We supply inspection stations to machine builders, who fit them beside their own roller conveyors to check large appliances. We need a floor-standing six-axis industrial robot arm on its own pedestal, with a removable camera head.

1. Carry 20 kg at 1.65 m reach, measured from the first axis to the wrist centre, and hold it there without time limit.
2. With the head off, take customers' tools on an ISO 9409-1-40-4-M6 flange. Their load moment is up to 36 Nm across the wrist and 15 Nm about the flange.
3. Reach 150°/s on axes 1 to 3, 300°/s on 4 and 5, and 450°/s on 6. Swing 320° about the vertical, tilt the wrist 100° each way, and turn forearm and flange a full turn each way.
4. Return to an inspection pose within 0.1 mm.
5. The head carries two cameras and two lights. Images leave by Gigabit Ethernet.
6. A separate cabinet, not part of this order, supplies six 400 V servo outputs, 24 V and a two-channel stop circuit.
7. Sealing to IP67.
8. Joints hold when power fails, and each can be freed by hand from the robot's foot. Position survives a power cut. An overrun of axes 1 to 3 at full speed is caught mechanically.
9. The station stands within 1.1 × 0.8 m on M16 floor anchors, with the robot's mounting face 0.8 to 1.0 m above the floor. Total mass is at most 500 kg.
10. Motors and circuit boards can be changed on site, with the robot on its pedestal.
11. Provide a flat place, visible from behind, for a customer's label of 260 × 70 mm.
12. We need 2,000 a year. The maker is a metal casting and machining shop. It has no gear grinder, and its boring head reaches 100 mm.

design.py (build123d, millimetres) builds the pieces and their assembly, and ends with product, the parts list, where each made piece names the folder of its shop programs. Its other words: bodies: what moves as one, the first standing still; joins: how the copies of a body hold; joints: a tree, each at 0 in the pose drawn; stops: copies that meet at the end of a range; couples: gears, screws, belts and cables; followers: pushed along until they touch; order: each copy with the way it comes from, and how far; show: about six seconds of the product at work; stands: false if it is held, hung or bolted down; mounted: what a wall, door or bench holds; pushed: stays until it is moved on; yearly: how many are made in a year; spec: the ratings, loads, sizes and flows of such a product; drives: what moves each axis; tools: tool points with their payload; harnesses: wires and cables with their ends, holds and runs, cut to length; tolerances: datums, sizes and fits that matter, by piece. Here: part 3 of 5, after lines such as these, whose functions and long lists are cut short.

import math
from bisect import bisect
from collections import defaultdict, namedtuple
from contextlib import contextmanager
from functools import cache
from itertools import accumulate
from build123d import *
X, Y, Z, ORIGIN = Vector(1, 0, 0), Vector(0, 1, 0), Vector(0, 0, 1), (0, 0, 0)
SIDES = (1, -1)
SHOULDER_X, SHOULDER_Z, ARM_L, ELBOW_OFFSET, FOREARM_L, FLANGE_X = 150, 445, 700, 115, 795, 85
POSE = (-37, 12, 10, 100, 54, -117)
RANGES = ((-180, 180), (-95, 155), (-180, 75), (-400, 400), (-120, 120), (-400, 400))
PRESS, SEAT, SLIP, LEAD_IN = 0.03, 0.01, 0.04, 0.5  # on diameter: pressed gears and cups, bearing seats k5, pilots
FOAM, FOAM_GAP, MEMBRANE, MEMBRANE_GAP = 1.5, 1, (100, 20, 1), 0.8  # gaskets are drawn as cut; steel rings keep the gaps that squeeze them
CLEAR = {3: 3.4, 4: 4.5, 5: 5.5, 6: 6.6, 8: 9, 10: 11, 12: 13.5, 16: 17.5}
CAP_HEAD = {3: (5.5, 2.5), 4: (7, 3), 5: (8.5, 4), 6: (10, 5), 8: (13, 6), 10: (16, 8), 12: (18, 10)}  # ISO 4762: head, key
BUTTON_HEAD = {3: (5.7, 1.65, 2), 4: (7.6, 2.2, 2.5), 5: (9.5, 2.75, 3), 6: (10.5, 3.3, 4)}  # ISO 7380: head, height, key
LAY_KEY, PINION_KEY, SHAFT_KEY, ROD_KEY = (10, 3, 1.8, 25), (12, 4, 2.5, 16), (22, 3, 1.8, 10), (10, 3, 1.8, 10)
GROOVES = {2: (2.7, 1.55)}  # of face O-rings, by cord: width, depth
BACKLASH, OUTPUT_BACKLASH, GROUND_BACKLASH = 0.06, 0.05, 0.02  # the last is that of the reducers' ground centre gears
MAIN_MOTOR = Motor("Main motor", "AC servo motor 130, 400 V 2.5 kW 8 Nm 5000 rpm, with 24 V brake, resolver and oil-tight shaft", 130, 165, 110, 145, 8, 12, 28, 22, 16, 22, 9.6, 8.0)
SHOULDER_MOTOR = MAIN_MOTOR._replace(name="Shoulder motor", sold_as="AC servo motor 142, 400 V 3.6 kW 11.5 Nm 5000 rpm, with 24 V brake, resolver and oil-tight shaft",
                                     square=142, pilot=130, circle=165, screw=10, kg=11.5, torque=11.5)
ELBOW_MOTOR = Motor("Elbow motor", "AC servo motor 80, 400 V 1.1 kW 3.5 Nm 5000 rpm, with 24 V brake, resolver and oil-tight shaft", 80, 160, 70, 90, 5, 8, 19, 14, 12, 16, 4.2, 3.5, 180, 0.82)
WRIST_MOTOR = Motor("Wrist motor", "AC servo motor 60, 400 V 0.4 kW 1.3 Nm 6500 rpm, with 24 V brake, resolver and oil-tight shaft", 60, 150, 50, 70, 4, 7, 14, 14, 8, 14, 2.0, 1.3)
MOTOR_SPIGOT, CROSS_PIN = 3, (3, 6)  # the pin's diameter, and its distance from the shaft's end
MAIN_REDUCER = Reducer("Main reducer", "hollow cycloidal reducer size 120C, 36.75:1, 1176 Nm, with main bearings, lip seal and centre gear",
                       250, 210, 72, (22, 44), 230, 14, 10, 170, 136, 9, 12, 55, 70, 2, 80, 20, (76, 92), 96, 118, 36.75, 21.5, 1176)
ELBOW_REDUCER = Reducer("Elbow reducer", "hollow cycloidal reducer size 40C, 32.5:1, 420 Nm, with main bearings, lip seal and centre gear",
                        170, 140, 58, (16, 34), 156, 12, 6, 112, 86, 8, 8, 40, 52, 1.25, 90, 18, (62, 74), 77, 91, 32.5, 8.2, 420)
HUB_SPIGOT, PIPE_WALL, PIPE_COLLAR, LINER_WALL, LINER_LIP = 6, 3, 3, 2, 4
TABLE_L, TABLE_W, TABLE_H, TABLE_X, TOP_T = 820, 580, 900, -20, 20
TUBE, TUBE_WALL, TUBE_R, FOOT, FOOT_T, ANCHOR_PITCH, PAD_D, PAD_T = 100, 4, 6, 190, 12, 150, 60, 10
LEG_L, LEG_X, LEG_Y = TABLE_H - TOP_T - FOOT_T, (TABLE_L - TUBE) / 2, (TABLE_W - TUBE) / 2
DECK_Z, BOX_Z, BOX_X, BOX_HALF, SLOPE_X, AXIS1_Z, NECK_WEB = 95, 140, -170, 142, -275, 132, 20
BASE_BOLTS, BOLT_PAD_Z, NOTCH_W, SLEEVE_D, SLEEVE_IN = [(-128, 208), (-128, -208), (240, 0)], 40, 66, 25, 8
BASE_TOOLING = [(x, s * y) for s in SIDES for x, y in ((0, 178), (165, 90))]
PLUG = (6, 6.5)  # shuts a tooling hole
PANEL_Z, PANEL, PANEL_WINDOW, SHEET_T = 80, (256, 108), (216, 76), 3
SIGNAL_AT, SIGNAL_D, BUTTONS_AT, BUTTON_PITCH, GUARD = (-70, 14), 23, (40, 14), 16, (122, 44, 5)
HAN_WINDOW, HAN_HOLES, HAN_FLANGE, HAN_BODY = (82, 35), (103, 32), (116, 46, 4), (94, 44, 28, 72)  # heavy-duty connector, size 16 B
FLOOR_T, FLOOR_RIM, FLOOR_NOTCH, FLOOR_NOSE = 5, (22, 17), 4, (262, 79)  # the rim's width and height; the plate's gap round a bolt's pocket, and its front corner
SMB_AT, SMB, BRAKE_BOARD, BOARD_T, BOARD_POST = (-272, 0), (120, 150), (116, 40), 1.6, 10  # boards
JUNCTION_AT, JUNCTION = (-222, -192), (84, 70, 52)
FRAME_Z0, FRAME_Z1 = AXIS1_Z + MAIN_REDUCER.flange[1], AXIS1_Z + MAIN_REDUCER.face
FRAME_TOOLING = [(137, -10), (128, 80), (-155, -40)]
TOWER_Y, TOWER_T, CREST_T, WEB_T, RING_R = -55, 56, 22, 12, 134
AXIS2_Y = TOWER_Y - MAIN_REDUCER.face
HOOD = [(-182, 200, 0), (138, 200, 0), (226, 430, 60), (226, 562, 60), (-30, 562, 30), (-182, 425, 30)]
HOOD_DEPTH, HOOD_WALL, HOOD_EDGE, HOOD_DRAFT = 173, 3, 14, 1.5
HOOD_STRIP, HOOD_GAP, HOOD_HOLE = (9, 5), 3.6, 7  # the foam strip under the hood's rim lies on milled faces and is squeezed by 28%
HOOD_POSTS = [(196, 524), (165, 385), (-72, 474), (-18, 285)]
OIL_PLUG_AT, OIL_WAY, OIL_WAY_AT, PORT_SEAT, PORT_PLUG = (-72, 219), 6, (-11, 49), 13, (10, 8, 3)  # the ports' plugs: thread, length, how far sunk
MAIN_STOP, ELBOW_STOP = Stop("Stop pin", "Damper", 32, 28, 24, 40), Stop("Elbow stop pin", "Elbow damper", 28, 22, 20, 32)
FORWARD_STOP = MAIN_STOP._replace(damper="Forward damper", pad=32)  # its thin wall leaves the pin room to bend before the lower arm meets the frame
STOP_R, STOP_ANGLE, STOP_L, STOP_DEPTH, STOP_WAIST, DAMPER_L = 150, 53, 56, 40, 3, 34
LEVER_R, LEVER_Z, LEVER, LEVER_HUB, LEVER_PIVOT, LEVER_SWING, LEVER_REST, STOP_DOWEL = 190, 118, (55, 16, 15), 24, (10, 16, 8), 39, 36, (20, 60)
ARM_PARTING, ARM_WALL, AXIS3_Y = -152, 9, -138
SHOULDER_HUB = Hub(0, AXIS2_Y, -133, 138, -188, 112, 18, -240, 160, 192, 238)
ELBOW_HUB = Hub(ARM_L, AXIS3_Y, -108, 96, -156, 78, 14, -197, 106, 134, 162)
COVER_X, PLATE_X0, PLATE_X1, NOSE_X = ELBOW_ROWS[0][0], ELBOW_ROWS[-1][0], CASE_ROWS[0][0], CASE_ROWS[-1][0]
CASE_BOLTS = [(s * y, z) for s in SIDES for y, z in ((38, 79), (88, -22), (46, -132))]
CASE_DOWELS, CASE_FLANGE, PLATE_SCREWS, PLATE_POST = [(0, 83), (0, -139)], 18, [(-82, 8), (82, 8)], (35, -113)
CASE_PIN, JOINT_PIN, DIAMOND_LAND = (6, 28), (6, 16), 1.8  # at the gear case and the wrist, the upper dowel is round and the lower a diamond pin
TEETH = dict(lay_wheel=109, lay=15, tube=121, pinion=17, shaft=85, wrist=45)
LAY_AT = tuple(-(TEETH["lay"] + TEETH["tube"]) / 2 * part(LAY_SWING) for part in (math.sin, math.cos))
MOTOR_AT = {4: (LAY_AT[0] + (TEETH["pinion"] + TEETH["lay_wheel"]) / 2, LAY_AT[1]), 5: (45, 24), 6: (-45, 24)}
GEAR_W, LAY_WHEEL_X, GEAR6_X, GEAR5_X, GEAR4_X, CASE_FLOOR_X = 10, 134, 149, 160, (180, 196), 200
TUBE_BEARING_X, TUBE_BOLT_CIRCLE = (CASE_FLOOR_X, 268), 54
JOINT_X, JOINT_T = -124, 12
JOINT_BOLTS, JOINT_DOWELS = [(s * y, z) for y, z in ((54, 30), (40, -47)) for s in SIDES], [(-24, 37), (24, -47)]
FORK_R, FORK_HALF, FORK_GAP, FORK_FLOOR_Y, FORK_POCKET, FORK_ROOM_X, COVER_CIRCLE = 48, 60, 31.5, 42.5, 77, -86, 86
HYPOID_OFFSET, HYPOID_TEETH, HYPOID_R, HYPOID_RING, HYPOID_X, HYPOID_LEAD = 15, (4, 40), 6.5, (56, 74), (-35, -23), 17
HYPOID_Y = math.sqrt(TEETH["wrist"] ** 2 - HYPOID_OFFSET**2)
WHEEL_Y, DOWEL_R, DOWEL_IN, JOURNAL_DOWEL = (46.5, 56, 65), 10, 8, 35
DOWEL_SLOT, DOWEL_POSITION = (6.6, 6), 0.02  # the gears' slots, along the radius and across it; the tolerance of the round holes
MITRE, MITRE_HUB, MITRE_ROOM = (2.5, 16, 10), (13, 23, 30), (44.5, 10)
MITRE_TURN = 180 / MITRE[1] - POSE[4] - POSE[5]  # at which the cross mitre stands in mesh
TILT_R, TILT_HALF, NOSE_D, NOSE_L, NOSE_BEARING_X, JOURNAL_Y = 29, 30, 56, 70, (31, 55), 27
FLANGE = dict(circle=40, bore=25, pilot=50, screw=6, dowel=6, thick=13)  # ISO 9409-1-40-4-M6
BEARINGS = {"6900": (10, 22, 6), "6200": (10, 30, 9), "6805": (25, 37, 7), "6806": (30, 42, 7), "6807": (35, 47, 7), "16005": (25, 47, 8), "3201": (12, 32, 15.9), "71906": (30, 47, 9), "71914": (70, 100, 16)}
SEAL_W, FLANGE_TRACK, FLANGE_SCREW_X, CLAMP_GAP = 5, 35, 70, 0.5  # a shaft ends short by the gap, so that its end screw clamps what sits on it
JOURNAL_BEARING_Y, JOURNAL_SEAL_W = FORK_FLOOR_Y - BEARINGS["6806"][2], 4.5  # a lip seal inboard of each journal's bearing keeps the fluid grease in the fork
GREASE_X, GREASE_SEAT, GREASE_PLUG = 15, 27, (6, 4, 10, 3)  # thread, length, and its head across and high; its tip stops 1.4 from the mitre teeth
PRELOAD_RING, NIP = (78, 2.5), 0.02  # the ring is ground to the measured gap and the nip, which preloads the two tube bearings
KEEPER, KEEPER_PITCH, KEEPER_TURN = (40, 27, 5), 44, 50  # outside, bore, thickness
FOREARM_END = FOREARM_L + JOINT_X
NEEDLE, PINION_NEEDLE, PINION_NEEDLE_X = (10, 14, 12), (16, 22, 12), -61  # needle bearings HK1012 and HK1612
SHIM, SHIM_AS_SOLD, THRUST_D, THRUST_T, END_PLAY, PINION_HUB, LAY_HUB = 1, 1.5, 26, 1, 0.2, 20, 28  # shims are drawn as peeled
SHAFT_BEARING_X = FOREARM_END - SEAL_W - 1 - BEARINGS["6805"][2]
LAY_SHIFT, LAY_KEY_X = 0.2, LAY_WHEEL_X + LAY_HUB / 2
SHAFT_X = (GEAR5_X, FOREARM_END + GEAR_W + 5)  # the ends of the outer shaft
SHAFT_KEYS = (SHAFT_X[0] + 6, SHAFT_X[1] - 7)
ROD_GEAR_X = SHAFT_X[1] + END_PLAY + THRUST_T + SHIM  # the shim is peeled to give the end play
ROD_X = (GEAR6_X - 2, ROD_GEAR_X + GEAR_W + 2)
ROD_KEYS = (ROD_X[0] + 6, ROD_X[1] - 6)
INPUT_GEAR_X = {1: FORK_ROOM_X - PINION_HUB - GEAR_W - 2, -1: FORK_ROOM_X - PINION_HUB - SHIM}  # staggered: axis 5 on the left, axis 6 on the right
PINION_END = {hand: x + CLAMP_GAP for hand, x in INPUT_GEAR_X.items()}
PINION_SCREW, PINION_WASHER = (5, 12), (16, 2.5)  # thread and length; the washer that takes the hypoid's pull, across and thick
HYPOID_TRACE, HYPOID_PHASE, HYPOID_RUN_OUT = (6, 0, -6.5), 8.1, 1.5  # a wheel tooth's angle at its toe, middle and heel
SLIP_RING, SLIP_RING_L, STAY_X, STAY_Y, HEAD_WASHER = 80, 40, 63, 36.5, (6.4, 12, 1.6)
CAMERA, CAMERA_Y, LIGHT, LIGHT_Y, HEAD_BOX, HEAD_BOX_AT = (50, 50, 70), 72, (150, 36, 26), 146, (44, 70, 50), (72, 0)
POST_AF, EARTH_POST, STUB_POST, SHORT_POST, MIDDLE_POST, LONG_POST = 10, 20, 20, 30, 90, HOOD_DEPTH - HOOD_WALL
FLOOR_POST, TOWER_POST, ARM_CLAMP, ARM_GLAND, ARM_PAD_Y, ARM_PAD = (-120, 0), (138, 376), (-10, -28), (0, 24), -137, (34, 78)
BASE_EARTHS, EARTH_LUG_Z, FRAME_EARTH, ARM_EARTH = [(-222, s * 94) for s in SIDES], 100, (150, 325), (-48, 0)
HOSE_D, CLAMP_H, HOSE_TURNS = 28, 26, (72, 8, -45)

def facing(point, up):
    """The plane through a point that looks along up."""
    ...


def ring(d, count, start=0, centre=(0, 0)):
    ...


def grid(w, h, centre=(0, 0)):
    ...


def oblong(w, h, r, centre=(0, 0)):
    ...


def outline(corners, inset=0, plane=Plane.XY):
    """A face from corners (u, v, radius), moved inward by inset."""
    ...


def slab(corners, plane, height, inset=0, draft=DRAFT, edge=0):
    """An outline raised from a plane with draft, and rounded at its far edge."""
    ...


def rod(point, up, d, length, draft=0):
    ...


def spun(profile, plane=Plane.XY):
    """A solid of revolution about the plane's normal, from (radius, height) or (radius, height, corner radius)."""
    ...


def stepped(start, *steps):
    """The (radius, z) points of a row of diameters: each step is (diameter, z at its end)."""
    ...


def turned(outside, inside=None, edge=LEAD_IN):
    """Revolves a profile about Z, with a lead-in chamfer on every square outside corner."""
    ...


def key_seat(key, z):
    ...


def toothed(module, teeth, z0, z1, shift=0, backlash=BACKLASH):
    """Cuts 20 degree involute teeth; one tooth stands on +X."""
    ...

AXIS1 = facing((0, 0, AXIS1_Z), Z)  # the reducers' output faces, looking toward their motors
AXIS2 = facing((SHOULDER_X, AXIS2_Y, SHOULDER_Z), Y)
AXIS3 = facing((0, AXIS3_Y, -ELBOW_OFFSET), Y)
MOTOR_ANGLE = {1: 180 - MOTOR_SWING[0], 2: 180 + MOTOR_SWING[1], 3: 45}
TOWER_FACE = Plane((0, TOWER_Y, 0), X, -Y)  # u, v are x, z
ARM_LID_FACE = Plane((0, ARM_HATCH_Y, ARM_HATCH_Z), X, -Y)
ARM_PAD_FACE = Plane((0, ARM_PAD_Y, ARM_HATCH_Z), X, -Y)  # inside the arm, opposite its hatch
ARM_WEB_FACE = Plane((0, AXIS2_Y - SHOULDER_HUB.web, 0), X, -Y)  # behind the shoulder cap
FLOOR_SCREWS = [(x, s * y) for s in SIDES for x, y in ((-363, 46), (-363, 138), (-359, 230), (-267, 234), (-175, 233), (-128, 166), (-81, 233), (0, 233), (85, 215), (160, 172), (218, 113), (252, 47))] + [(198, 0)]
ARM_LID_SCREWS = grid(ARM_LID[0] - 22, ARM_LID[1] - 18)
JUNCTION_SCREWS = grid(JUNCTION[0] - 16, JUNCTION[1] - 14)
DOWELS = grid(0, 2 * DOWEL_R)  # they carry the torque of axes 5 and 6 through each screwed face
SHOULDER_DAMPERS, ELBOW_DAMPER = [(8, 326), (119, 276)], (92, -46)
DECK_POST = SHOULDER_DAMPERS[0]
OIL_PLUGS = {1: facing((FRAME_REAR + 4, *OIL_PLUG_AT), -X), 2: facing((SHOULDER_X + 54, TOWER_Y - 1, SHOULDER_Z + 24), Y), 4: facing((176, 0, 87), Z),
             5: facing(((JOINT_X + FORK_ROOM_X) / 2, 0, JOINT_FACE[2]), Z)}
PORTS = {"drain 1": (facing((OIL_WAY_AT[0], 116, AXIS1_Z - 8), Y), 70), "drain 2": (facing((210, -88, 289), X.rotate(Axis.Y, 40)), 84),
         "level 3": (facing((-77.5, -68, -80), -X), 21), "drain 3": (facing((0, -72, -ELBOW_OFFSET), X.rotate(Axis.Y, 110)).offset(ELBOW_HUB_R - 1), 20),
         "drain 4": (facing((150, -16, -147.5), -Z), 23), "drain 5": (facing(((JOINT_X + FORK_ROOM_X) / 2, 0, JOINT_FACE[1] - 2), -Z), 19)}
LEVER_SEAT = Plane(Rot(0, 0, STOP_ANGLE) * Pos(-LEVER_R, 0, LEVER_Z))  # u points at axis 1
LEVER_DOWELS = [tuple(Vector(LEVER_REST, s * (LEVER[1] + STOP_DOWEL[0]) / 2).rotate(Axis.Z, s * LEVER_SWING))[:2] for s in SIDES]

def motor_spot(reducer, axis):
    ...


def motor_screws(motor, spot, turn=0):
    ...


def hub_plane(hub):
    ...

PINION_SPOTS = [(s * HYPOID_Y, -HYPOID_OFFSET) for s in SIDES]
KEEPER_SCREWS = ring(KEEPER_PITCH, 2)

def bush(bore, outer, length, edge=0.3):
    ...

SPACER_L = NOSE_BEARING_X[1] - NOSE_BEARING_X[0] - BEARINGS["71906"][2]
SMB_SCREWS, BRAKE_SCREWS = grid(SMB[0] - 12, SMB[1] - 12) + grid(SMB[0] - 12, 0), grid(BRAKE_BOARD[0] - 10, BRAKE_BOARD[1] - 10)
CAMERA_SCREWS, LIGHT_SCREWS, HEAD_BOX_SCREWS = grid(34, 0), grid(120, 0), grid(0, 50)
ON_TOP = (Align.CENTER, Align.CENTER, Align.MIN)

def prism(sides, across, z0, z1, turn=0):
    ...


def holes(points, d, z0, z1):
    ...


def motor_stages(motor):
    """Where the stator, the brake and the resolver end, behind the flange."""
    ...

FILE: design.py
def make_motor_resolver(motor):
    _, start, end = motor_stages(motor)
    with BuildPart() as resolver:
        turned(stepped(end, (motor.square * 0.85, start)), edge=2)
        if motor is not WRIST_MOTOR:
            extrude(outline(oblong(20, 48, 2, (motor.square / 2 - 14, 0)), plane=Plane.XY.offset(end + 4)), start - end - 8)
        holes([(0, 0)], motor.shaft * 1.5 + 0.6, start - 18, start)
    return resolver.part


def make_motor_rotor(motor):
    """Shaft, magnet drum, brake disc and resolver rotor."""
    stator, brake, _ = motor_stages(motor)
    with BuildPart() as rotor:
        turned(stepped(brake - 16, (motor.shaft * 1.5, brake - 2), (motor.shaft, stator - 9), (motor.square * 0.7, stator - 5), (motor.shaft, stator + 6.1),
                       (motor.square / 2, -motor.flange - 6.1), (motor.shaft, motor.stub)))
        holes([(0, 0)], motor.shank, motor.stub - motor.socket, motor.stub)
        add(rod((-motor.shaft, 0, motor.stub - CROSS_PIN[1]), X, CROSS_PIN[0], 2 * motor.shaft), mode=Mode.SUBTRACT)
    return rotor.part


def make_reducer_case(reducer):
    """The pin ring, with the outer races of the main bearings."""
    low, (f0, f1), bore = HUB_SPIGOT + 2, reducer.flange, reducer.hub + 0.06
    with BuildPart() as case:
        turned(stepped(low, (reducer.pilot - SLIP, f0), (reducer.od, f1), (reducer.pilot - SLIP, reducer.length)), stepped(low, (bore, f0 - 0.05), (bore + 12, f1 + 6.05), (bore, reducer.length)))
        add(spun(oblong(*GROOVES[2], 0, (reducer.pilot / 2 + 2.5, f1 - GROOVES[2][1] / 2))), mode=Mode.SUBTRACT)
        holes(ring(reducer.circle, reducer.bolts), CLEAR[reducer.screw], f0, f1)
    return case.part


def make_reducer_carrier(reducer):
    """The output hub, with the crankshafts and the two cycloidal discs inside it."""
    (f0, f1), top = reducer.flange, reducer.length - 2
    with BuildPart() as carrier:
        turned(stepped(0, (reducer.hub - SLIP, HUB_SPIGOT + 1), (reducer.hub, f0), (reducer.hub + 12, f1 + 6), (reducer.hub, top)),
               stepped(0, (reducer.pipe, 16), (reducer.pipe + 16.06, f1 - 0.05), (reducer.pipe + 26, f1 + 10.05), (reducer.pipe + 16.06, top)))
        holes(ring(reducer.hub_circle, reducer.hub_bolts), reducer.hub_screw, 0, 2.2 * reducer.hub_screw + 2)
        if reducer is MAIN_REDUCER:
            holes([OIL_WAY_AT], OIL_WAY, 0, top)
    return carrier.part


def make_reducer_centre_gear(reducer):
    f1, (g0, g1) = reducer.flange[1], reducer.gear
    with BuildPart() as gear:
        turned(stepped(17, (reducer.pipe + 16, f1), (reducer.pipe + 25, f1 + 10), (reducer.pipe + 16, g0), (reducer.module * (reducer.teeth + 2), g1)), stepped(17, (reducer.pipe + 3, g1)))
        toothed(reducer.module, reducer.teeth, g0, g1, backlash=GROUND_BACKLASH)
    return gear.part


def make_hypoid_pinion(hand):
    """Four starts, which run out into a cone on the full shaft; that runs in a needle bearing, and carries the thrust bearing and the input gear. A shim at its shoulder sets its mounting distance."""
    starts, (heel, x1), root, tip = HYPOID_TEETH[0], HYPOID_X, HYPOID_R - 1.4, HYPOID_R + 1
    x0, twist = heel - HYPOID_RUN_OUT, hand * 360 / HYPOID_LEAD
    polar = lambda r, a: Vector(r, 0, x0).rotate(Axis.Z, a - INPUT_TURN[hand] - twist * HYPOID_RUN_OUT)
    lobes = [polar(r, 360 * k / starts + a) for k in range(starts) for r, a in ((root, -30), (HYPOID_R, -20), (tip, -12), (tip, 12), (HYPOID_R, 20), (root, 30))]
    with BuildPart() as pinion:
        turned(stepped(PINION_END[hand], (PINION_KEY[0], FORK_ROOM_X + BEARINGS["3201"][2] + SHIM), (18, PINION_NEEDLE_X - 2), (PINION_NEEDLE[0], x0)) + [(root - 0.5, heel + HYPOID_RUN_OUT)])
        add(Solid.extrude_linear_with_rotation(Face(Wire.make_polygon(lobes)), (0, 0, x0), (0, 0, x1 - x0), twist * (x1 - x0)))
        key_seat(PINION_KEY, INPUT_GEAR_X[hand] + PINION_HUB / 2)
        holes([(0, 0)], 5, PINION_END[hand], PINION_END[hand] + 12)
    return pinion.part


def dowel_slots(z0, z1):
    """A gear is centred by its pilot alone: its dowels bear on the flanks of radial slots, and carry only the torque."""
    with BuildSketch(Plane.XY.offset(z0), mode=Mode.PRIVATE) as slots, Locations(*DOWELS):
        SlotOverall(*DOWEL_SLOT, rotation=90)
    extrude(slots.sketch, z1 - z0, mode=Mode.SUBTRACT)


def make_hypoid_wheel(hand):
    (toe, heel), pitch_y, (hub, back, end) = (d / 2 for d in HYPOID_RING), HYPOID_Y + HYPOID_R, WHEEL_Y

    def section(y, half):
        sides = [[Vector(r, 0, y).rotate(Axis.Z, hand * (a + HYPOID_PHASE) - MITRE_TURN * (hand < 0) + s * half) for r, a in zip((toe + 0.3, (toe + heel) / 2, heel - 0.3), HYPOID_TRACE)] for s in SIDES]
        return Wire([*(Edge.make_three_point_arc(*side) for side in sides), *(Edge.make_line(sides[0][k], sides[1][k]) for k in (0, 2))])

    tooth = Solid.make_loft([section(pitch_y - 1, 1.55), section(pitch_y + 1.5, 2.8)], ruled=True)
    with BuildPart() as wheel:
        turned([(20, hub), (20, pitch_y + 1.4), *stepped(pitch_y + 1.4, (2 * heel, back), (28, back + 1), (BEARINGS["16005"][0], end))],
               stepped(hub, (BEARINGS["6806"][0], hub + 3), (CLEAR[8], back - 1), (15, end)), edge=0.2)
        add([tooth.rotate(Axis.Z, 360 * k / HYPOID_TEETH[1]) for k in range(HYPOID_TEETH[1])])
        dowel_slots(hub, JOURNAL_Y - DOWEL_IN + JOURNAL_DOWEL + 0.5)
    return wheel.part


def make_mitre_gear():
    """Straight bevel teeth on a solid hub; the apex of the pitch cone is the origin."""
    (module, teeth, face), (toe, back, end) = MITRE, MITRE_HUB
    cone, hub = module * teeth / math.sqrt(2), BEARINGS["6807"][0]
    short = 0.99 - face / cone
    spot = lambda height, half=0: Vector((cone + height) / math.sqrt(2), half, (cone - height) / math.sqrt(2))
    flank = [(-1.4, 0.86), (-0.7, 0.9), (-0.35, 0.865), (0, 0.775), (0.35, 0.655), (0.7, 0.5), (1, 0.335)]  # height and half thickness, in modules
    heel = [spot(module * h, module * t * s) for s in SIDES for h, t in flank[::s]]
    tooth = Solid.make_loft([Wire.make_polygon([p * f for p in heel]) for f in (short, 0.99)], ruled=True)
    root = spot(-1.25 * module)
    front = root * (short - 0.01)
    with BuildPart() as gear:
        turned([(front.X - 1, toe), (front.X, front.Z), (root.X, root.Z), (hub / 2 + 1.5, root.Z), (hub / 2 + 1.5, back), *stepped(back, (hub + 2 * SEAT, end))],
               stepped(toe, (8, JOURNAL_Y), (BEARINGS["6806"][0], end)), edge=0)
        add([tooth.rotate(Axis.Z, 360 * k / teeth) for k in range(teeth)])
        dowel_slots(JOURNAL_Y - DOWEL_IN - 0.5, JOURNAL_Y)
    return gear.part


def make_bearing_ring(name, outer):
    bore, od, width = BEARINGS[name]
    race = bore + 0.32 * (od - bore)
    return bush(race + 0.06, od, width) if outer else bush(bore, race, width, 0)


def make_shaft_seal(bore, outer, width):
    r0, r1 = bore / 2, outer / 2
    with BuildPart() as seal:
        add(spun([(r0 + 1, 0), (r1, 0), (r1, width), (r1 - 1.5, width), (r1 - 1.5, 1.5), (r0 + 2.2, 1.5), (r0 + 1.8, width - 1), (r0, width - 1), (r0, width - 2.5)]))
    return seal.part


def make_o_ring(bore, cord):
    with BuildPart() as seal:
        Torus((bore + cord) / 2, cord / 2)
    return seal.part


def make_cap_screw(m, length):
    head, key = CAP_HEAD[m]
    with BuildPart() as screw:
        add(spun([(0, -length), (0.4 * m, -length), (m / 2, 0.1 * m - length), (m / 2, 0), (head / 2, 0), (head / 2, 0.9 * m), (head / 2 - 0.1 * m, m), (0, m)]))
        add(prism(6, key, 0.45 * m, m), mode=Mode.SUBTRACT)
    return screw.part


def make_button_screw(m, length, washer=0):
    head, height, key = BUTTON_HEAD[m]
    collar = [(washer / 2, 0), (washer / 2, 0.9), (head / 2, 0.9)] if washer else [(head / 2, 0), (head / 2, 0.15 * height)]
    with BuildPart() as screw:
        add(spun([(0, -length), (0.4 * m, -length), (m / 2, 0.1 * m - length), (m / 2, 0), *collar, (0.38 * head, 0.65 * height), (0.2 * head, height), (0, height)]))
        add(prism(6, key, 0.4 * height, height), mode=Mode.SUBTRACT)
    return screw.part


def make_pinion_screw():
    """Its captive washer bridges the bore of the input gear."""
    with BuildPart() as screw:
        turned(stepped(0, PINION_WASHER), edge=0.2)
        add(Pos(0, 0, PINION_WASHER[1]) * make_button_screw(*PINION_SCREW))
    return screw.part


def make_hex_bolt(m, length, across, height):
    with BuildPart() as bolt:
        turned(stepped(-length, (m, 1)))
        add(prism(6, across, 0, height))
    return bolt.part


def make_screw_plug(m, length):
    with BuildPart() as screw:
        turned(stepped(-length, (m, 0)))
        add(prism(6, m / 2, -length / 2, 0), mode=Mode.SUBTRACT)
    return screw.part


def make_dog_screw():
    with BuildPart() as screw:
        turned(stepped(-1.5, (3.5, 0), (5, 4.5)), edge=0.2)
        add(prism(6, 2.5, 2.5, 4.5), mode=Mode.SUBTRACT)
    return screw.part


def make_shoulder_screw():
    d, length, m = LEVER_PIVOT
    with BuildPart() as screw:
        turned(stepped(-13, (m, 0), (d - SLIP, length), (16, length + 7)))
        add(prism(6, 5, length + 3, length + 7), mode=Mode.SUBTRACT)
    return screw.part


def make_diamond_pin(d, length):
    """A round shank and a head that bears on two lands only; these stand across the line to the round dowel or pilot, so the holes' distance may stray."""
    half, shank = DIAMOND_LAND / 2, DOWEL_IN - LEAD_IN
    land = math.sqrt(d**2 / 4 - half**2)
    with BuildPart() as pin:
        turned(stepped(0, (d + 2 * SEAT, shank), (d - 1, DOWEL_IN + LEAD_IN), (d - SEAT, length)))
        for s in SIDES:
            relief = [(-land, s * half, 0), (0, s * (d / 2 - LEAD_IN - 0.1), 0), (land, s * half, 0), (d, s * half, 0), (0, s * d, 0), (-d, s * half, 0)]
            extrude(outline(relief, plane=Plane.XY.offset(shank)), length, mode=Mode.SUBTRACT)
    return pin.part


def make_hood_seal():
    """A strip stuck round the tower and the platform, under the hood's rim."""
    (width, thick), (rear, z0, _), (foot, _, _), (knee, z1, _) = HOOD_STRIP, *HOOD[:3]
    front, lean = foot + (knee - foot) * (FRAME_Z1 + HOOD_GAP - z0) / (z1 - z0), HOOD_DEPTH * math.tan(math.radians(HOOD_DRAFT))
    sill = [(rear, TOWER_Y - width, 0), (front, TOWER_Y - width, 0), (front - lean, TOWER_Y + HOOD_DEPTH, HOOD_EDGE), (rear + lean, TOWER_Y + HOOD_DEPTH, HOOD_EDGE)]
    with BuildPart() as seal:
        for rim, plane, height in ((HOOD, TOWER_FACE, -thick), (sill, Plane.XY.offset(FRAME_Z1), thick)):
            add(slab(rim, plane, height, -2, draft=0) - slab(rim, plane, height, width - 2, draft=0))
        split(bisect_by=Plane.XY.offset(FRAME_Z1))
        split(bisect_by=facing((0, TOWER_Y, 0), Y))
    return seal.part


def make_nut(m, across, height):
    with BuildPart() as nut:
        add(prism(6, across, 0, height))
        holes([(0, 0)], m, 0, height)
    return nut.part


def make_earth_post():
    """It is screwed dry into a bare seat of the casting; the ring lug lies between the pillar and its nut"""
    with BuildPart() as post:
        add([prism(6, POST_AF, 0, EARTH_POST, 30), rod((0, 0, -10), Z, 6, EARTH_POST + 19), prism(6, POST_AF, EARTH_POST + 1, EARTH_POST + 6, 30)])
    return post.part


def make_post(length):
    """A hexagon spacer M6 with a stud, tapped at the top."""
    with BuildPart() as post:
        add(prism(6, POST_AF, 0, length, 30))
        holes([(0, 0)], 6, length - 14, length)
        add(rod(ORIGIN, -Z, 6, 10))
    return post.part


def make_key(size):
    _, width, _, length = size
    with BuildPart() as key:
        with BuildSketch():
            SlotOverall(length, width)
        extrude(amount=width)
    return key.part


def make_han_socket():
    """Bulkhead housing with its insert and two locking levers."""
    length, width, height, _ = HAN_BODY
    with BuildPart() as socket:
        extrude(outline(oblong(*HAN_FLANGE[:2], 4)), HAN_FLANGE[2])
        extrude(outline(oblong(length, width, 5)), height)
        extrude(outline(oblong(HAN_WINDOW[0] - 6, HAN_WINDOW[1] - 3, 7)), -10)
        with Locations(*[(x, y, height - 9) for x, y in grid(length - 30, width + 3)]):
            Box(26, 3, 16)
        holes(grid(*HAN_HOLES), CLEAR[4], 0, HAN_FLANGE[2])
    return socket.part


HOOD_GRIPS = (7, 13)  # grooves, below the hood's top
HOOD_EXIT = Plane((-HAN_BODY[0] / 2 + 12, 0, HAN_BODY[3] - 26), Y, (-1, 0, 0.12))


def make_han_hood(height):
    """The hood with its side gland, or the low blank cover."""
    length, width, *_ = HAN_BODY
    with BuildPart() as hood:
        add(slab(oblong(length, width, 6), Plane.XY, height, draft=1, edge=4))
        add([rod((x, -width / 2 - 4, 7), Y, 6, width + 8) for x, _ in grid(length - 36, 0)])
        if height > 40:
            for below in HOOD_GRIPS:
                level = Plane.XY.offset(height - below)
                extrude(outline(oblong(length, width, 6), 0, level) - outline(oblong(length, width, 6), 2.5, level), 2.5, mode=Mode.SUBTRACT)
            add([rod(HOOD_EXIT.origin, HOOD_EXIT.z_dir, 28, 52), HOOD_EXIT * prism(6, 32, 14, 22), HOOD_EXIT * prism(6, 32, 30, 44)])
    return hood.part


def make_signal_socket():
    with BuildPart() as socket:
        turned(stepped(-16, (SIGNAL_D, 0), (32, 3), (SIGNAL_D, 18)))
    return socket.part


def make_signal_plug():
    with BuildPart() as plug:
        turned(stepped(6, (28, 28), (25, 56), (18, 68)), edge=1)
        holes([(0, 0)], SIGNAL_D, 6, 18)
    return plug.part


def make_junction_box():
    """Black terminal box of the camera line, with the fitting of its hose."""
    length, width, height = JUNCTION
    side = [(length / 2, 2, 0), (length / 2 - 22, height, 8), (-length / 2, height, 8), (-length / 2, 2, 0)]
    seam = slab(oblong(length, width, 0), Plane.XY.offset(height - 10), 1, draft=0) - slab(side, Plane.XZ.offset(-21), 42, 1, draft=0)
    with BuildPart() as box:
        extrude(outline(oblong(length, width, 8)), 4)
        add(slab(side, Plane.XZ.offset(-22), 44, draft=0))
        add(seam, mode=Mode.SUBTRACT)
        add([rod((x, y, height), Z, *BUTTON_HEAD[3][:2], 20) for x, y in grid(38, 30, (-10, 0))])  # the lid's screws
        add(rod((1 - length / 2, 0, height / 2), -X, 40, 37))
        holes(JUNCTION_SCREWS, CLEAR[4], 0, 4)
    return box.part


def make_hose_elbow():
    """A 90 degree conduit fitting, M20 x 1.5."""
    with BuildPart() as fitting:
        turned(stepped(-10, (20, 0), (HOSE_D + 4, 18)))
        with Locations((0, 0, 17)):
            Sphere(HOSE_D / 2 + 3)
        add(rod((0, 0, 17), Y, HOSE_D + 4, 26))
    return fitting.part


def make_clamp(d):
    """A lined ring clamp on an M6 stud; the hose or harness runs along X."""
    with BuildPart() as clamp:
        turned(stepped(-8, (6, 0), (14, CLAMP_H - d / 2 - 1)))
        add(rod((-8, 0, CLAMP_H), X, d + 8, 16))
        add(rod((-8, 0, CLAMP_H), X, d, 16), mode=Mode.SUBTRACT)
    return clamp.part


def make_slip_ring_hub():
    """Its spigot, holes and dowel are those of ISO 9409-1-40-4-M6."""
    with BuildPart() as hub:
        turned(stepped(-5, (FLANGE["bore"] - SLIP, 0), (FLANGE["pilot"] + 4, 14), (66, 26), (FLANGE["pilot"] + 4, SLIP_RING_L)))
        holes(ring(FLANGE["circle"], 4, 45), CLEAR[FLANGE["screw"]], 0, SLIP_RING_L)
        for z0, z1 in ((0, 9), (SLIP_RING_L - 8, SLIP_RING_L)):
            holes(ring(FLANGE["circle"], 1), FLANGE["dowel"], z0, z1)
    return hub.part


def make_slip_ring_case():
    """Its stay reaches back to the tilt housing."""
    bore = FLANGE["pilot"] + 4.06
    with BuildPart() as case:
        turned(stepped(8, (SLIP_RING, 32)), stepped(8, (bore, 13.9), (66.2, 26.1), (bore, 32)))
        extrude(outline(oblong(3, 10, 0, (STAY_Y + 1.5, 0)), plane=Plane.XY.offset(9)), STAY_X - FLANGE_X - 14)
        add(rod((STAY_Y, 0, STAY_X - FLANGE_X), X, CLEAR[4], 3), mode=Mode.SUBTRACT)
    return case.part


def make_camera():
    with BuildPart() as camera:
        extrude(outline(oblong(*CAMERA[:2], 4)), CAMERA[2])
        turned(stepped(CAMERA[2], (32, CAMERA[2] + 8), (42, CAMERA[2] + 26), (38, CAMERA[2] + 40), (46, CAMERA[2] + 62)), edge=1)
        holes(CAMERA_SCREWS, 4, 0, 8)
    return camera.part


def housed(size, screws):
    with BuildPart() as unit:
        add(slab(oblong(*size[:2], 4), Plane.XY, size[2], draft=0, edge=2))
        holes(screws, 4, 0, 8)
    return unit.part


def make_bar_light():
    return housed(LIGHT, LIGHT_SCREWS)


def make_head_box():
    return housed(HEAD_BOX, HEAD_BOX_SCREWS)


def make_brake_button():
    with BuildPart() as button:
        Box(6, 6, 4, align=ON_TOP)
        turned(stepped(4, (3.5, BOARD_POST + SHEET_T - 0.5)))
    return button.part


# ======== Where each copy sits, and the order of assembly ========

GROUND = Rot(0, 0, 180)
BASE = GROUND * Pos(0, 0, TABLE_H + PAD_T)
FRAME = BASE * Rot(0, 0, POSE[0])
ARM = FRAME * Pos(SHOULDER_X, 0, SHOULDER_Z) * Rot(0, POSE[1], 0)
ELBOW = ARM * Pos(0, 0, ARM_L) * Rot(0, POSE[2], 0) * Pos(0, 0, ELBOW_OFFSET)
FORE = ELBOW * Rot(POSE[3], 0, 0)
WRIST = FORE * Pos(FOREARM_L, 0, 0)
TILT = WRIST * Rot(0, POSE[4], 0)
SPINDLE = TILT * Rot(POSE[5], 0, 0) * Plane.YZ.location
TOOL = SPINDLE * Pos(0, 0, FLANGE_X)
HEAD = TOOL * Pos(0, 0, SLIP_RING_L)

PLACES, BODIES, JOINS, STEPS, JOINTS, COUPLES, DRIVES = defaultdict(list), defaultdict(list), [], [[]], [], [], {}
FLIP = Rot(180, 0, 0)


def point(frame, *local):
    return [round(v, 3) for v in (frame * Pos(*local)).position]


def way(frame, local=Z):
    return [round(v, 6) for v in (frame * Pos(Vector(local))).position - frame.position]


def at(frame, plane, height=0, spot=(0, 0), turn=0):
    return frame * plane.location * Pos(*spot, height) * Rot(0, 0, turn)


def along(frame, x, spot=(0, 0), turn=0):
    """On a line parallel to the forearm."""
    return at(frame, Plane.YZ, x, spot, turn)


def copy(name, body, place):
    PLACES[name].append(place)
    BODIES[body].append(f"{name}-{len(PLACES[name])}")
    return BODIES[body][-1]


def step(names, place, travel, local=Z):
    STEPS[-1].append({"put": list(names), "from": way(place, Vector(local) * math.copysign(1, travel)), "travel": abs(travel)})


def by_way_of(frame, *moves):
    """Gives the last step a way in of several straight moves, from its place outward."""
    STEPS[-1][-1] = {"put": STEPS[-1][-1]["put"], "path": [way(frame, move) for move in moves]}


def fit(name, body, place, travel=60, points=((0, 0),), local=Z, **joins):
    """Puts copies in from the place's +Z, or with a negative travel from its -Z."""
    names = [copy(name, body, place * Pos(*p)) for p in points]
    step(names, place, travel, local)
    JOINS.extend([one, other, how] for one in names for how, other in joins.items())
    return names[0]


def unit(parts, place, travel):
    """The parts of one bought unit go in together."""
    names = [copy(*part) for part in parts]
    step(names, place, travel)
    return names


@contextmanager
def group(name, place, travel, local=Z):
    STEPS.append([])
    yield
    steps = STEPS.pop()
    STEPS[-1].append({"group": name, "steps": steps})
    step(["@" + name], place, travel, local)


def hinge(name, on, place, moves=None, **more):
    JOINTS.append({"name": name, "type": "hinge", "on": on, "moves": moves or name, "at": point(place), "axis": way(place), **more})


def couple(follows, drive, ratio, follower, driver, **more):
    COUPLES.append({"follows": follows, "drive": drive, "ratio": ratio, "between": [follower, driver], **more})


def gasket_under(name, body, place, screws, m, travel=30, local=Z):
    """A gasket with the rings that stop its screws; gives the place of the cover."""
    with group(f"{name.lower()} {len(PLACES[name]) + 1}", place, travel, local):
        fit(name, body, place)
        fit(f"Gap ring {m}x{2 * m}", body, place, 10, screws)
    return place * Pos(0, 0, FOAM_GAP)


def stop_pin(stop, body, place, padded=True):
    pin = fit(stop.pin, body, place, press=BODIES[body][0])
    if padded:
        fit(stop.damper, body, place * Pos(0, 0, STOP_L - DAMPER_L), glue=pin)


def port_plug(name, body, frame):
    fit("Port plug", body, at(frame, PORTS[name][0], -PORT_PLUG[2]), 30)


def bearing(size, place, travel, shaft, housing, inner="press"):
    """shaft, housing: (body, the copy that the ring sits on or in)."""
    rings = unit([(f"Bearing {size} inner ring", shaft[0], place), (f"Bearing {size} outer ring", housing[0], place)], place, travel)
    JOINS.extend([one, seat[1], how] for one, seat, how in zip(rings, (shaft, housing), (inner, "press")))


def meshed(turn, teeth, spot, other_teeth, other_spot):
    """The angle of a gear that meshes with one which stands at turn."""
    line = math.degrees(math.atan2(other_spot[1] - spot[1], other_spot[0] - spot[0]))
    return line + 180 + 180 / other_teeth - (turn - line) * teeth / other_teeth


def key(size, body, place, seat):
    shaft, width, depth, length = size
    return fit(f"Key {width}x{length}", body, place * Plane((shaft / 2 - depth, 0, 0), Z, X).location, 6, press=seat)


def locating_pins(size, body, place, points, seat):
    """A round dowel, and a diamond pin with its lands across the line between the two."""
    (u0, v0), (u1, v1) = points
    fit("Dowel {}x{}".format(*size), body, place * Pos(u0, v0), 40, press=seat)
    fit("Diamond pin {}x{}".format(*size), body, place * Pos(u1, v1) * Rot(0, 0, math.degrees(math.atan2(v1 - v0, u1 - u0)) - 90), 40, press=seat)


def clamp_on_post(clamp, post, length, body, place):
    fit(post, body, place, 100)
    fit(clamp, body, place * Pos(0, 0, length))


def drive_motor(axis, motor, pinion, body, place, turn, travel, screw):
    """A motor with its pinion; turn is the rotor's angle."""
    rotor, spun_to = f"rotor {axis}", place * Rot(0, 0, turn)
    with group(f"motor {axis}", place, -travel):
        parts = unit([(f"{motor.name} {part}", body, place * Rot(0, 0, motor.plugs * (part == "resolver"))) for part in ("stator", "brake", "resolver")]
                     + [(f"{motor.name} rotor", rotor, spun_to)], place, 60)
        fit(f"O-ring {motor.pilot + 3}x2", body, place * Pos(0, 0, 1 - GROOVES[2][1]))
        gear = fit(pinion, rotor, spun_to, press=parts[3])
        fit(f"Spring pin {CROSS_PIN[0]}x{motor.shaft - 2}", rotor, spun_to * facing((1 - motor.shaft / 2, 0, motor.stub - CROSS_PIN[1]), X).location, press=parts[3])
    fit(screw, body, place * FLIP * Pos(0, 0, motor.flange), travel, motor_screws(motor, (0, 0)))
    hinge(rotor, body, place)
    DRIVES[axis] = [parts[0], parts[3]]
    return gear


def mount_reducer(axis, reducer, pipe, liner, case_body, case_place, hub_body, hub_place, screw):
    fit(f"Shaft seal {reducer.pipe}x{reducer.seal}", case_body, case_place * Pos(0, 0, reducer.room + 9) * FLIP, 120, press=BODIES[case_body][0])
    with group(f"reducer {axis}", case_place, -150):
        _, carrier, gear = unit([(f"{reducer.name} case", case_body, case_place), (f"{reducer.name} carrier", hub_body, hub_place),
                                 (f"{reducer.name} centre gear", f"centre gear {axis}", case_place)], case_place, 60)
        fit(f"O-ring {reducer.pilot + 3}x2", case_body, case_place * Pos(0, 0, reducer.flange[1] + 1 - GROOVES[2][1]))
        with group(f"lined pipe {axis}", hub_place, -140):
            fit(liner, hub_body, hub_place, -140, press=fit(pipe, hub_body, hub_place, glue=carrier))
    fit(screw, case_body, case_place * Pos(0, 0, reducer.flange[0]) * FLIP, 80, ring(reducer.circle, reducer.bolts))
    hinge(f"centre gear {axis}", case_body, case_place * Pos(0, 0, reducer.flange[1]))
    return carrier, gear


def main_motor(axis, reducer, motor, pinion, body, place, parts, travel, screw, turn=0):
    spot, (carrier, gear), sense = motor_spot(reducer, axis), parts, -1 if axis == 1 else 1
    seat = place * Pos(*spot, reducer.face) * Rot(0, 0, turn) * FLIP
    pinion = drive_motor(axis, motor, pinion, body, seat, turn - meshed(0, reducer.teeth, (0, 0), reducer.pinion, spot), travel, screw)
    couple(f"centre gear {axis}", f"axis {axis}", -sense * reducer.ratio, gear, carrier, unit=True)
    couple(f"rotor {axis}", f"centre gear {axis}", reducer.teeth / reducer.pinion, pinion, gear)


LINKS = ("base", "frame", "lower arm", "elbow", "forearm", "tilt", "flange")
AXES = (at(BASE, AXIS1), at(FRAME, AXIS2), at(ELBOW, AXIS3), along(ELBOW, CASE_FLOOR_X), at(WRIST, facing(ORIGIN, Y)), SPINDLE)
for k, axis_place in enumerate(AXES):
    hinge(f"axis {k + 1}", LINKS[k], axis_place, LINKS[k + 1], range=[end - POSE[k] for end in RANGES[k]])


def weld_pedestal():
    """MAG welded; then the pads are faced and bored and the bolt holes tapped through them, and it is painted."""
    corners = grid(2 * LEG_X, 2 * LEG_Y, (-TABLE_X, 0))
    for k, spot in enumerate(corners):
        foot = fit("Foot plate", "base", GROUND * Pos(*spot))
        fit("Leg", "base", GROUND * Pos(*spot, FOOT_T) * Rot(0, 0, 180 * (k // 2)), weld=foot)
    level = GROUND * Pos(-TABLE_X, 0, TABLE_H - TOP_T - TUBE / 2)
    for k, s in enumerate((-1, 1)):
        JOINS.append([fit("Long rail", "base", level * Plane((TUBE / 2 - LEG_X, s * LEG_Y, 0), -Z, X).location, -150, local=X, weld=f"Leg-{k + 1}"), f"Leg-{k + 3}", "weld"])
        JOINS.append([fit("Short rail", "base", level * Plane((s * LEG_X, TUBE / 2 - LEG_Y, 0), -Z, Y).location, -150, local=X, weld=f"Leg-{2 * k + 1}"), f"Leg-{2 * k + 2}", "weld"])
    top = fit("Top plate", "base", GROUND * Pos(0, 0, TABLE_H - TOP_T))
    JOINS.extend([top, name, "weld"] for name in BODIES["base"] if "Leg" in name or "rail" in name)
    fit("Mounting pad", "base", BASE * Pos(0, 0, -PAD_T), 60, BASE_BOLTS, weld=top)
    fit("Guide sleeve", "base", BASE * Pos(0, 0, -SLEEVE_IN), 60, BASE_BOLTS[:2])

def build_base_and_frame():
    base, pivot = fit("Base", "base", BASE), at(BASE, LEVER_SEAT)
    fit("Sealing plug", "base", BASE * Pos(0, 0, DECK_Z - PLUG[1]), 30, BASE_TOOLING, press=base)
    port_plug("drain 1", "base", BASE)
    fit("Stop dowel", "base", pivot * Pos(0, 0, LEVER[2] - STOP_DOWEL[1]), 60, LEVER_DOWELS, press=base)
    fit("Stop lever", "stop lever", pivot)
    fit("Shoulder screw", "base", pivot)
    hinge("stop lever", "base", pivot, range=[-LEVER_SWING, LEVER_SWING])
    with group("frame with reducer 1", BASE, 150):
        frame = fit("Frame", "frame", FRAME)
        fit("Sealing plug", "frame", FRAME * Pos(0, 0, FRAME_Z1 - PLUG[1]), 30, FRAME_TOOLING, press=frame)
        parts = mount_reducer(1, MAIN_REDUCER, "Cable pipe", "Pipe liner", "frame", at(FRAME, AXIS1), "base", at(BASE, AXIS1), "Screw M10x40")
        stop_pin(MAIN_STOP, "frame", FRAME * Pos(*ring(2 * STOP_R, 1, STOP_ANGLE)[0], FRAME_Z0) * FLIP, padded=False)
        fit("Hood seal", "frame", FRAME, 30, local=Y, glue=frame)
    fit("Screw M12x40", "base", at(BASE, AXIS1, -NECK_WEB) * FLIP, 170, ring(MAIN_REDUCER.hub_circle, MAIN_REDUCER.hub_bolts))
    main_motor(1, MAIN_REDUCER, MAIN_MOTOR, "Main pinion", "frame", at(FRAME, AXIS1), parts, 200, "Screw M8x25")
    floor = gasket_under("Floor gasket", "base", BASE * FLIP, FLOOR_SCREWS, 5) * FLIP
    under = floor * Pos(0, 0, -FLOOR_T)
    with group("floor plate with board", BASE, -100):
        fit("Floor plate", "base", under)
        fit("Board spacer", "base", floor * Pos(*SMB_AT), 30, SMB_SCREWS)
        fit("Button screw M3x10", "base", under * Pos(*SMB_AT) * FLIP, 30, SMB_SCREWS)
        fit("Measurement board", "base", floor * Pos(*SMB_AT, BOARD_POST))
        fit("Button screw M3x6", "base", floor * Pos(*SMB_AT, BOARD_POST + BOARD_T), 30, SMB_SCREWS)
        clamp_on_post("Trunk clamp", "Stub post", STUB_POST, "base", floor * Pos(*FLOOR_POST))
        fit("Button screw M6x12", "base", under * FLIP, 60, [FLOOR_POST])
    fit("Button screw M5x16", "base", under * FLIP, 30, FLOOR_SCREWS)
    fit("Earth post", "base", BASE * Pos(0, 0, EARTH_LUG_Z), 20, BASE_EARTHS)


def build_shoulder():
    parts = mount_reducer(2, MAIN_REDUCER, "Cable pipe", "Pipe liner", "frame", at(FRAME, AXIS2), "lower arm", at(ARM, hub_plane(SHOULDER_HUB), AXIS2_Y), "Screw M10x40")
    main_motor(2, MAIN_REDUCER, SHOULDER_MOTOR, "Main pinion", "frame", at(FRAME, AXIS2), parts, 200, "Screw M10x25")
    for stop, spot in zip((MAIN_STOP, FORWARD_STOP), SHOULDER_DAMPERS):
        stop_pin(stop, "frame", at(FRAME, TOWER_FACE, TOWER_T, spot))
    fit("Earth post", "frame", at(FRAME, TOWER_FACE, 1.5, FRAME_EARTH) * FLIP)
    for plug in (1, 2):
        fit("Oil plug", "frame", at(FRAME, OIL_PLUGS[plug]))
    port_plug("drain 2", "frame", FRAME)
    clamp_on_post("Trunk clamp", "Short post", SHORT_POST, "frame", at(FRAME, TOWER_FACE, 0, DECK_POST, 80) * FLIP)
    clamp_on_post("Branch clamp", "Middle post", MIDDLE_POST, "frame", at(FRAME, TOWER_FACE, 0, TOWER_POST, 55) * FLIP)
    fit("Long post", "frame", at(FRAME, TOWER_FACE) * FLIP, 200, [(x, -z) for x, z in HOOD_POSTS])
    fit("Lower arm", "lower arm", ARM, -120, local=Y)
    fit("Screw M12x40", "lower arm", at(ARM, hub_plane(SHOULDER_HUB), AXIS2_Y - SHOULDER_HUB.web) * FLIP, 110, ring(MAIN_REDUCER.hub_circle, MAIN_REDUCER.hub_bolts))
    fit("Branch clamp", "lower arm", at(ARM, ARM_PAD_FACE, 0, ARM_CLAMP, 90))
    by_way_of(ARM, (0, -20, 0), (-ARM_CLAMP[0], 0, 0), (0, -110, 0))
    fit("Earth post", "lower arm", at(ARM, ARM_WEB_FACE, 0, ARM_EARTH), 80)


def close_arm():
    lid = gasket_under("Arm gasket", "lower arm", at(ARM, ARM_LID_FACE), ARM_LID_SCREWS, 5)
    with group("arm cover", lid, 90):
        fit("Arm cover", "lower arm", lid)
        fit("Hose elbow", "lower arm", lid * Pos(*ARM_GLAND, SHEET_T))
        fit("Fitting nut", "lower arm", lid * Pos(*ARM_GLAND) * FLIP)
    fit("Button screw M5x12", "lower arm", lid * Pos(0, 0, SHEET_T), 60, ARM_LID_SCREWS)


INPUT_TURN = {hand: meshed(0, TEETH["wrist"], (0, 0), TEETH["wrist"], spot) for hand, spot in zip(SIDES, PINION_SPOTS)}


def build_drive_shafts():
    """The gears of the two shafts stand tooth on tooth, so that those of axis 5 slide in past those of axis 6."""
    line = lambda x: along(FORE, x)
    with group("outer drive shaft", line(0), 560):
        tube = fit("Outer shaft", "outer shaft", line(0))
        bearing("6805", line(SHAFT_BEARING_X), 40, ("outer shaft", tube), ("forearm", "Forearm-1"))
        fit("Needle bearing", "outer shaft", line(SHAFT_X[0]), -30, press=tube)
        fit("Needle bearing", "outer shaft", line(SHAFT_X[1] - NEEDLE[2]), 30, press=tube)
        for x in SHAFT_KEYS:
            key(SHAFT_KEY, "outer shaft", line(x), tube)
    fit("Shaft seal 25x37", "forearm", line(FOREARM_END - SEAL_W), 40, press="Forearm-1")
    fit("Outer shaft gear", "outer shaft", line(SHAFT_X[1]) * FLIP, -40, glue=tube)
    with group("inner drive shaft", line(0), 600):
        bar = fit("Inner shaft", "inner shaft", line(0))
        fit("Thrust washer", "inner shaft", line(SHAFT_X[1] + END_PLAY))
        fit("Peel shim 10x20", "inner shaft", line(ROD_GEAR_X - SHIM))
        key(ROD_KEY, "inner shaft", line(ROD_KEYS[1]), bar)
        fit("Inner shaft gear", "inner shaft", line(ROD_GEAR_X), 40)
        fit("End screw", "inner shaft", line(ROD_X[1]))
    bearing("6805", line(CASE_FLOOR_X + 3), -100, ("outer shaft", tube), ("forearm", "Forearm-1"))
    fit("Preload ring", "forearm", line(CASE_FLOOR_X - PRELOAD_RING[1]), -100)
    with group("tube gear with seal", line(0), -100):
        gear = fit("Tube gear", "forearm", line(0))
        fit("Shaft seal 25x35", "forearm", line(GEAR4_X[0] + 6) * FLIP, press=gear)
    fit("Screw M5x30", "forearm", along(FORE, GEAR4_X[0]) * FLIP, 100, ring(TUBE_BOLT_CIRCLE, 6))
    fit("Gear 5", "outer shaft", line(GEAR5_X), -70, glue=tube)
    fit("Thrust washer", "inner shaft", line(SHAFT_X[0] - THRUST_T), -60)
    key(ROD_KEY, "inner shaft", line(ROD_KEYS[0]), bar)
    fit("Gear 6", "inner shaft", line(GEAR6_X + GEAR_W) * FLIP, 70)
    fit("End screw", "inner shaft", line(ROD_X[0]) * FLIP)
    hinge("outer shaft", "forearm", line(FOREARM_END))
    hinge("inner shaft", "forearm", line(FOREARM_END))


def build_gear_case():
    case = fit("Gear case", "elbow", ELBOW)
    bearing("71914", along(ELBOW, TUBE_BEARING_X[1]), 60, ("forearm", "Forearm-1"), ("elbow", case))
    fit("Shaft seal 80x100", "elbow", along(ELBOW, NOSE_X - 1) * FLIP, -40, press=case)
    with group("forearm with sleeve", FORE, 130, X):
        tube = fit("Forearm", "forearm", FORE, local=X)
        fit("Seal sleeve", "forearm", along(FORE, 0), -110, press=tube)
    locating_pins(JOINT_PIN, "forearm", along(FORE, FOREARM_END - DOWEL_IN), JOINT_DOWELS, tube)
    bearing("71914", along(ELBOW, TUBE_BEARING_X[0]), -110, ("forearm", tube), ("elbow", case))
    bearing("6200", along(ELBOW, CASE_FLOOR_X, LAY_AT), -90, ("layshaft", "Layshaft-1"), ("elbow", case), inner="glue")
    build_drive_shafts()
    turn = meshed(POSE[3], TEETH["tube"], (0, 0), TEETH["lay"], LAY_AT)
    lay = lambda x: along(ELBOW, x, LAY_AT, turn)
    with group("layshaft", lay(0), -100):
        shaft = fit("Layshaft", "layshaft", lay(0))
        key(LAY_KEY, "layshaft", lay(LAY_KEY_X), shaft)
        fit("Lay wheel", "layshaft", lay(LAY_WHEEL_X), -60, press=shaft)
        fit("Distance ring", "layshaft", lay(PLATE_X1), -30)
        bearing("6900", lay(PLATE_X1 - BEARINGS["6900"][2]), -30, ("layshaft", shaft), ("elbow", "Motor plate-1"))
    hinge("layshaft", "elbow", lay(PLATE_X1))
    couple("layshaft", "axis 4", -TEETH["tube"] / TEETH["lay"], shaft, "Tube gear-1")
    locating_pins(CASE_PIN, "elbow", along(ELBOW, PLATE_X1 + DOWEL_IN) * FLIP, [(y, -z) for y, z in CASE_DOWELS], case)
    fit("Motor plate", "elbow", along(ELBOW, PLATE_X0), -60)
    fit("Screw M5x20", "elbow", along(ELBOW, PLATE_X0) * FLIP, 40, [(y, -z) for y, z in PLATE_SCREWS])
    wheels = {4: ("layshaft", "Lay wheel-1", turn, TEETH["lay_wheel"], LAY_AT), 5: ("outer shaft", "Gear 5-1", POSE[3], TEETH["shaft"], (0, 0)),
              6: ("inner shaft", "Gear 6-1", POSE[3], TEETH["shaft"], (0, 0))}
    for axis, (joint, wheel, angle, teeth, spot) in wheels.items():
        pinion = drive_motor(axis, WRIST_MOTOR, f"Pinion {axis}", "elbow", along(ELBOW, PLATE_X0, MOTOR_AT[axis]), meshed(angle, teeth, spot, TEETH["pinion"], MOTOR_AT[axis]), 180, "Screw M4x14")
        couple(f"rotor {axis}", joint, -teeth / TEETH["pinion"], pinion, wheel)
    fit("Middle post", "elbow", along(ELBOW, PLATE_X0, PLATE_POST) * FLIP, 100)
    fit("Oil plug", "elbow", at(ELBOW, OIL_PLUGS[4]))
    port_plug("drain 4", "elbow", ELBOW)


CROSS_MITRE = at(WRIST, facing(ORIGIN, -Y), turn=MITRE_TURN)


def build_tilt_unit():
    """As the flange shaft goes home, a split plate in the slot behind the flange presses the seal flush with the nose; it is then drawn out sideways."""
    housing, spindle = fit("Tilt housing", "tilt", TILT), lambda x: SPINDLE * Pos(0, 0, x)
    with group("cross mitre", CROSS_MITRE, 50):
        mitre = fit("Mitre gear", "wheel 6", CROSS_MITRE)
        bearing("6807", CROSS_MITRE * Pos(0, 0, MITRE_HUB[1]), 30, ("wheel 6", mitre), ("tilt", housing))
    with group("flange shaft", SPINDLE, 90):
        flange = fit("Tool flange", "flange", SPINDLE)
        fit("Shaft seal 35x47", "tilt", spindle(NOSE_L) * FLIP, 80, press=housing)
        bearing("71906", spindle(NOSE_BEARING_X[1]), -80, ("flange", flange), ("tilt", housing))
        fit("Outer spacer", "tilt", along(TILT, NOSE_BEARING_X[1] - SPACER_L), -80)
        fit("Inner spacer", "flange", spindle(NOSE_BEARING_X[1] - SPACER_L), -80)
        bearing("71906", spindle(NOSE_BEARING_X[0]), -50, ("flange", flange), ("tilt", housing))
        fit("Peel shim 30x35", "flange", spindle(MITRE_HUB[2]), -40)
        fit("Dowel 6x16", "flange", spindle(JOURNAL_Y - DOWEL_IN), -30, DOWELS, press=flange)
        fit("Mitre gear", "flange", SPINDLE, -40)
        fit("Screw M8x55", "flange", spindle(FLANGE_SCREW_X), 80)
    for s in SIDES:
        fit("Dog screw", "tilt", at(TILT, facing((NOSE_BEARING_X[1] - SPACER_L / 2, 0, 0), Z * s), (BEARINGS["71906"][1] - SLIP) / 2))
        fit("Grease plug", "tilt", at(TILT, facing((GREASE_X, 0, 0), Z * s), GREASE_SEAT))


def build_wrist():
    fork = fit("Wrist fork", "forearm", WRIST)
    for hand in SIDES:
        fit("Shaft seal 30x42", "forearm", at(WRIST, facing(ORIGIN, Y * hand), JOURNAL_BEARING_Y - JOURNAL_SEAL_W), 40, press=fork)
    with group("tilt unit", TILT, 110, X):
        build_tilt_unit()
    for hand, axis, spot in zip(SIDES, (5, 6), PINION_SPOTS):
        body, line, gear_x = f"pinion shaft {axis}", lambda x: along(WRIST, x, spot, INPUT_TURN[hand]), INPUT_GEAR_X[hand]
        fit("Pinion needle bearing", "forearm", line(PINION_NEEDLE_X), -80, press=fork)
        with group(body, line(0), -110):
            pinion = fit(f"Hypoid pinion {axis}", body, line(0))
            fit("Peel shim 12x18", body, line(FORK_ROOM_X + BEARINGS["3201"][2]), -60)
            bearing("3201", line(FORK_ROOM_X), -60, (body, pinion), ("forearm", fork))
            fit("Gear spacer" if hand > 0 else "Peel shim 12x18", body, line(gear_x + PINION_HUB), -50)
            key(PINION_KEY, body, line(gear_x + PINION_HUB / 2), pinion)
        keeper = along(WRIST, FORK_ROOM_X, spot, hand * KEEPER_TURN) * FLIP
        fit("Bearing keeper", "forearm", keeper)
        fit("Screw M5x16", "forearm", keeper * Pos(0, 0, KEEPER[2]), 60, KEEPER_SCREWS)
        gear = fit("Wrist gear", body, line(gear_x), -50)
        fit("Pinion screw", body, line(gear_x) * FLIP)
        hinge(body, "forearm", line(FORK_ROOM_X))
        wheel_body, cheek = "tilt" if hand > 0 else "wheel 6", at(WRIST, facing(ORIGIN, Y * hand))
        side = at(TILT, facing(ORIGIN, Y)) if hand > 0 else CROSS_MITRE
        with group(f"journal {axis}", side, 60):
            journal = fit("Tilt journal", wheel_body, side)
            fit(f"Dowel 6x{JOURNAL_DOWEL}", wheel_body, side * Pos(0, 0, JOURNAL_Y - DOWEL_IN), 60, DOWELS, press=journal)
            bearing("6806", side * Pos(0, 0, JOURNAL_BEARING_Y), -40, (wheel_body, journal), ("forearm", fork))
        fit("Peel shim 30x40", wheel_body, side * Pos(0, 0, WHEEL_Y[0] - SHIM))  # the two centre the tilt housing and set the preload
        with group(f"hypoid wheel {axis} with bearing", side, 60):
            wheel = fit(f"Hypoid wheel {axis}", wheel_body, side)
            bearing("16005", side * Pos(0, 0, WHEEL_Y[1] + 1), 30, (wheel_body, wheel), ("forearm", f"Wrist cover-{axis - 4}"))
        fit("Screw M8x40", wheel_body, side * Pos(0, 0, WHEEL_Y[1] - 1))
        with group(f"wrist cover {axis}", cheek, 60):
            fit("Wrist cover", "forearm", cheek)
            fit("Peel shim 41x47", "forearm", cheek * Pos(0, 0, WHEEL_Y[2]), -30)
        fit("Button screw M4x10", "forearm", cheek * Pos(0, 0, FORK_HALF + 3.5), 30, ring(COVER_CIRCLE, 6))
        couple(body, "axis 5" if hand > 0 else "wheel 6", hand * HYPOID_TEETH[1] / HYPOID_TEETH[0], pinion, wheel)
        couple("outer shaft" if hand > 0 else "inner shaft", body, -1, "Outer shaft gear-1" if hand > 0 else "Inner shaft gear-1", gear)
    fit("Oil plug", "forearm", at(WRIST, OIL_PLUGS[5]))
    port_plug("drain 5", "forearm", WRIST)
    hinge("wheel 6", "forearm", at(WRIST, facing(ORIGIN, Y), -FORK_FLOOR_Y))
    couple("wheel 6", "axis 6", 1, "Mitre gear-1", "Mitre gear-2")


def build_upper_arm():
    fit("Elbow housing", "elbow", ELBOW)
    parts = mount_reducer(3, ELBOW_REDUCER, "Elbow cable pipe", "Elbow pipe liner", "elbow", at(ELBOW, AXIS3), "lower arm", at(ARM, hub_plane(ELBOW_HUB), AXIS3_Y), "Screw M6x30")
    main_motor(3, ELBOW_REDUCER, ELBOW_MOTOR, "Elbow pinion", "elbow", at(ELBOW, AXIS3), parts, 200, "Screw M5x16", MOTOR_ANGLE[3])
    stop_pin(ELBOW_STOP, "elbow", at(ELBOW, Plane.XZ, -AXIS3_Y - ELBOW_REDUCER.flange[1], ELBOW_DAMPER))
    for name in ("level 3", "drain 3"):
        port_plug(name, "elbow", ELBOW)
    with group("forearm drive", ELBOW, 200, X):
        build_gear_case()
    fit("Screw M8x45", "elbow", along(ELBOW, PLATE_X1 + CASE_FLANGE), 160, CASE_BOLTS)
    fit("Branch clamp", "elbow", along(ELBOW, PLATE_X0 - MIDDLE_POST, PLATE_POST) * FLIP, 160)
    with group("wrist", WRIST, 80, X):
        build_wrist()
    for y, z in JOINT_BOLTS:
        fit("Screw M6x25", "forearm", along(FORE, FOREARM_END - JOINT_T, (y, z)) * FLIP)
        by_way_of(FORE, (-200, 0, 0), (0, 3 * y, 3 * z))
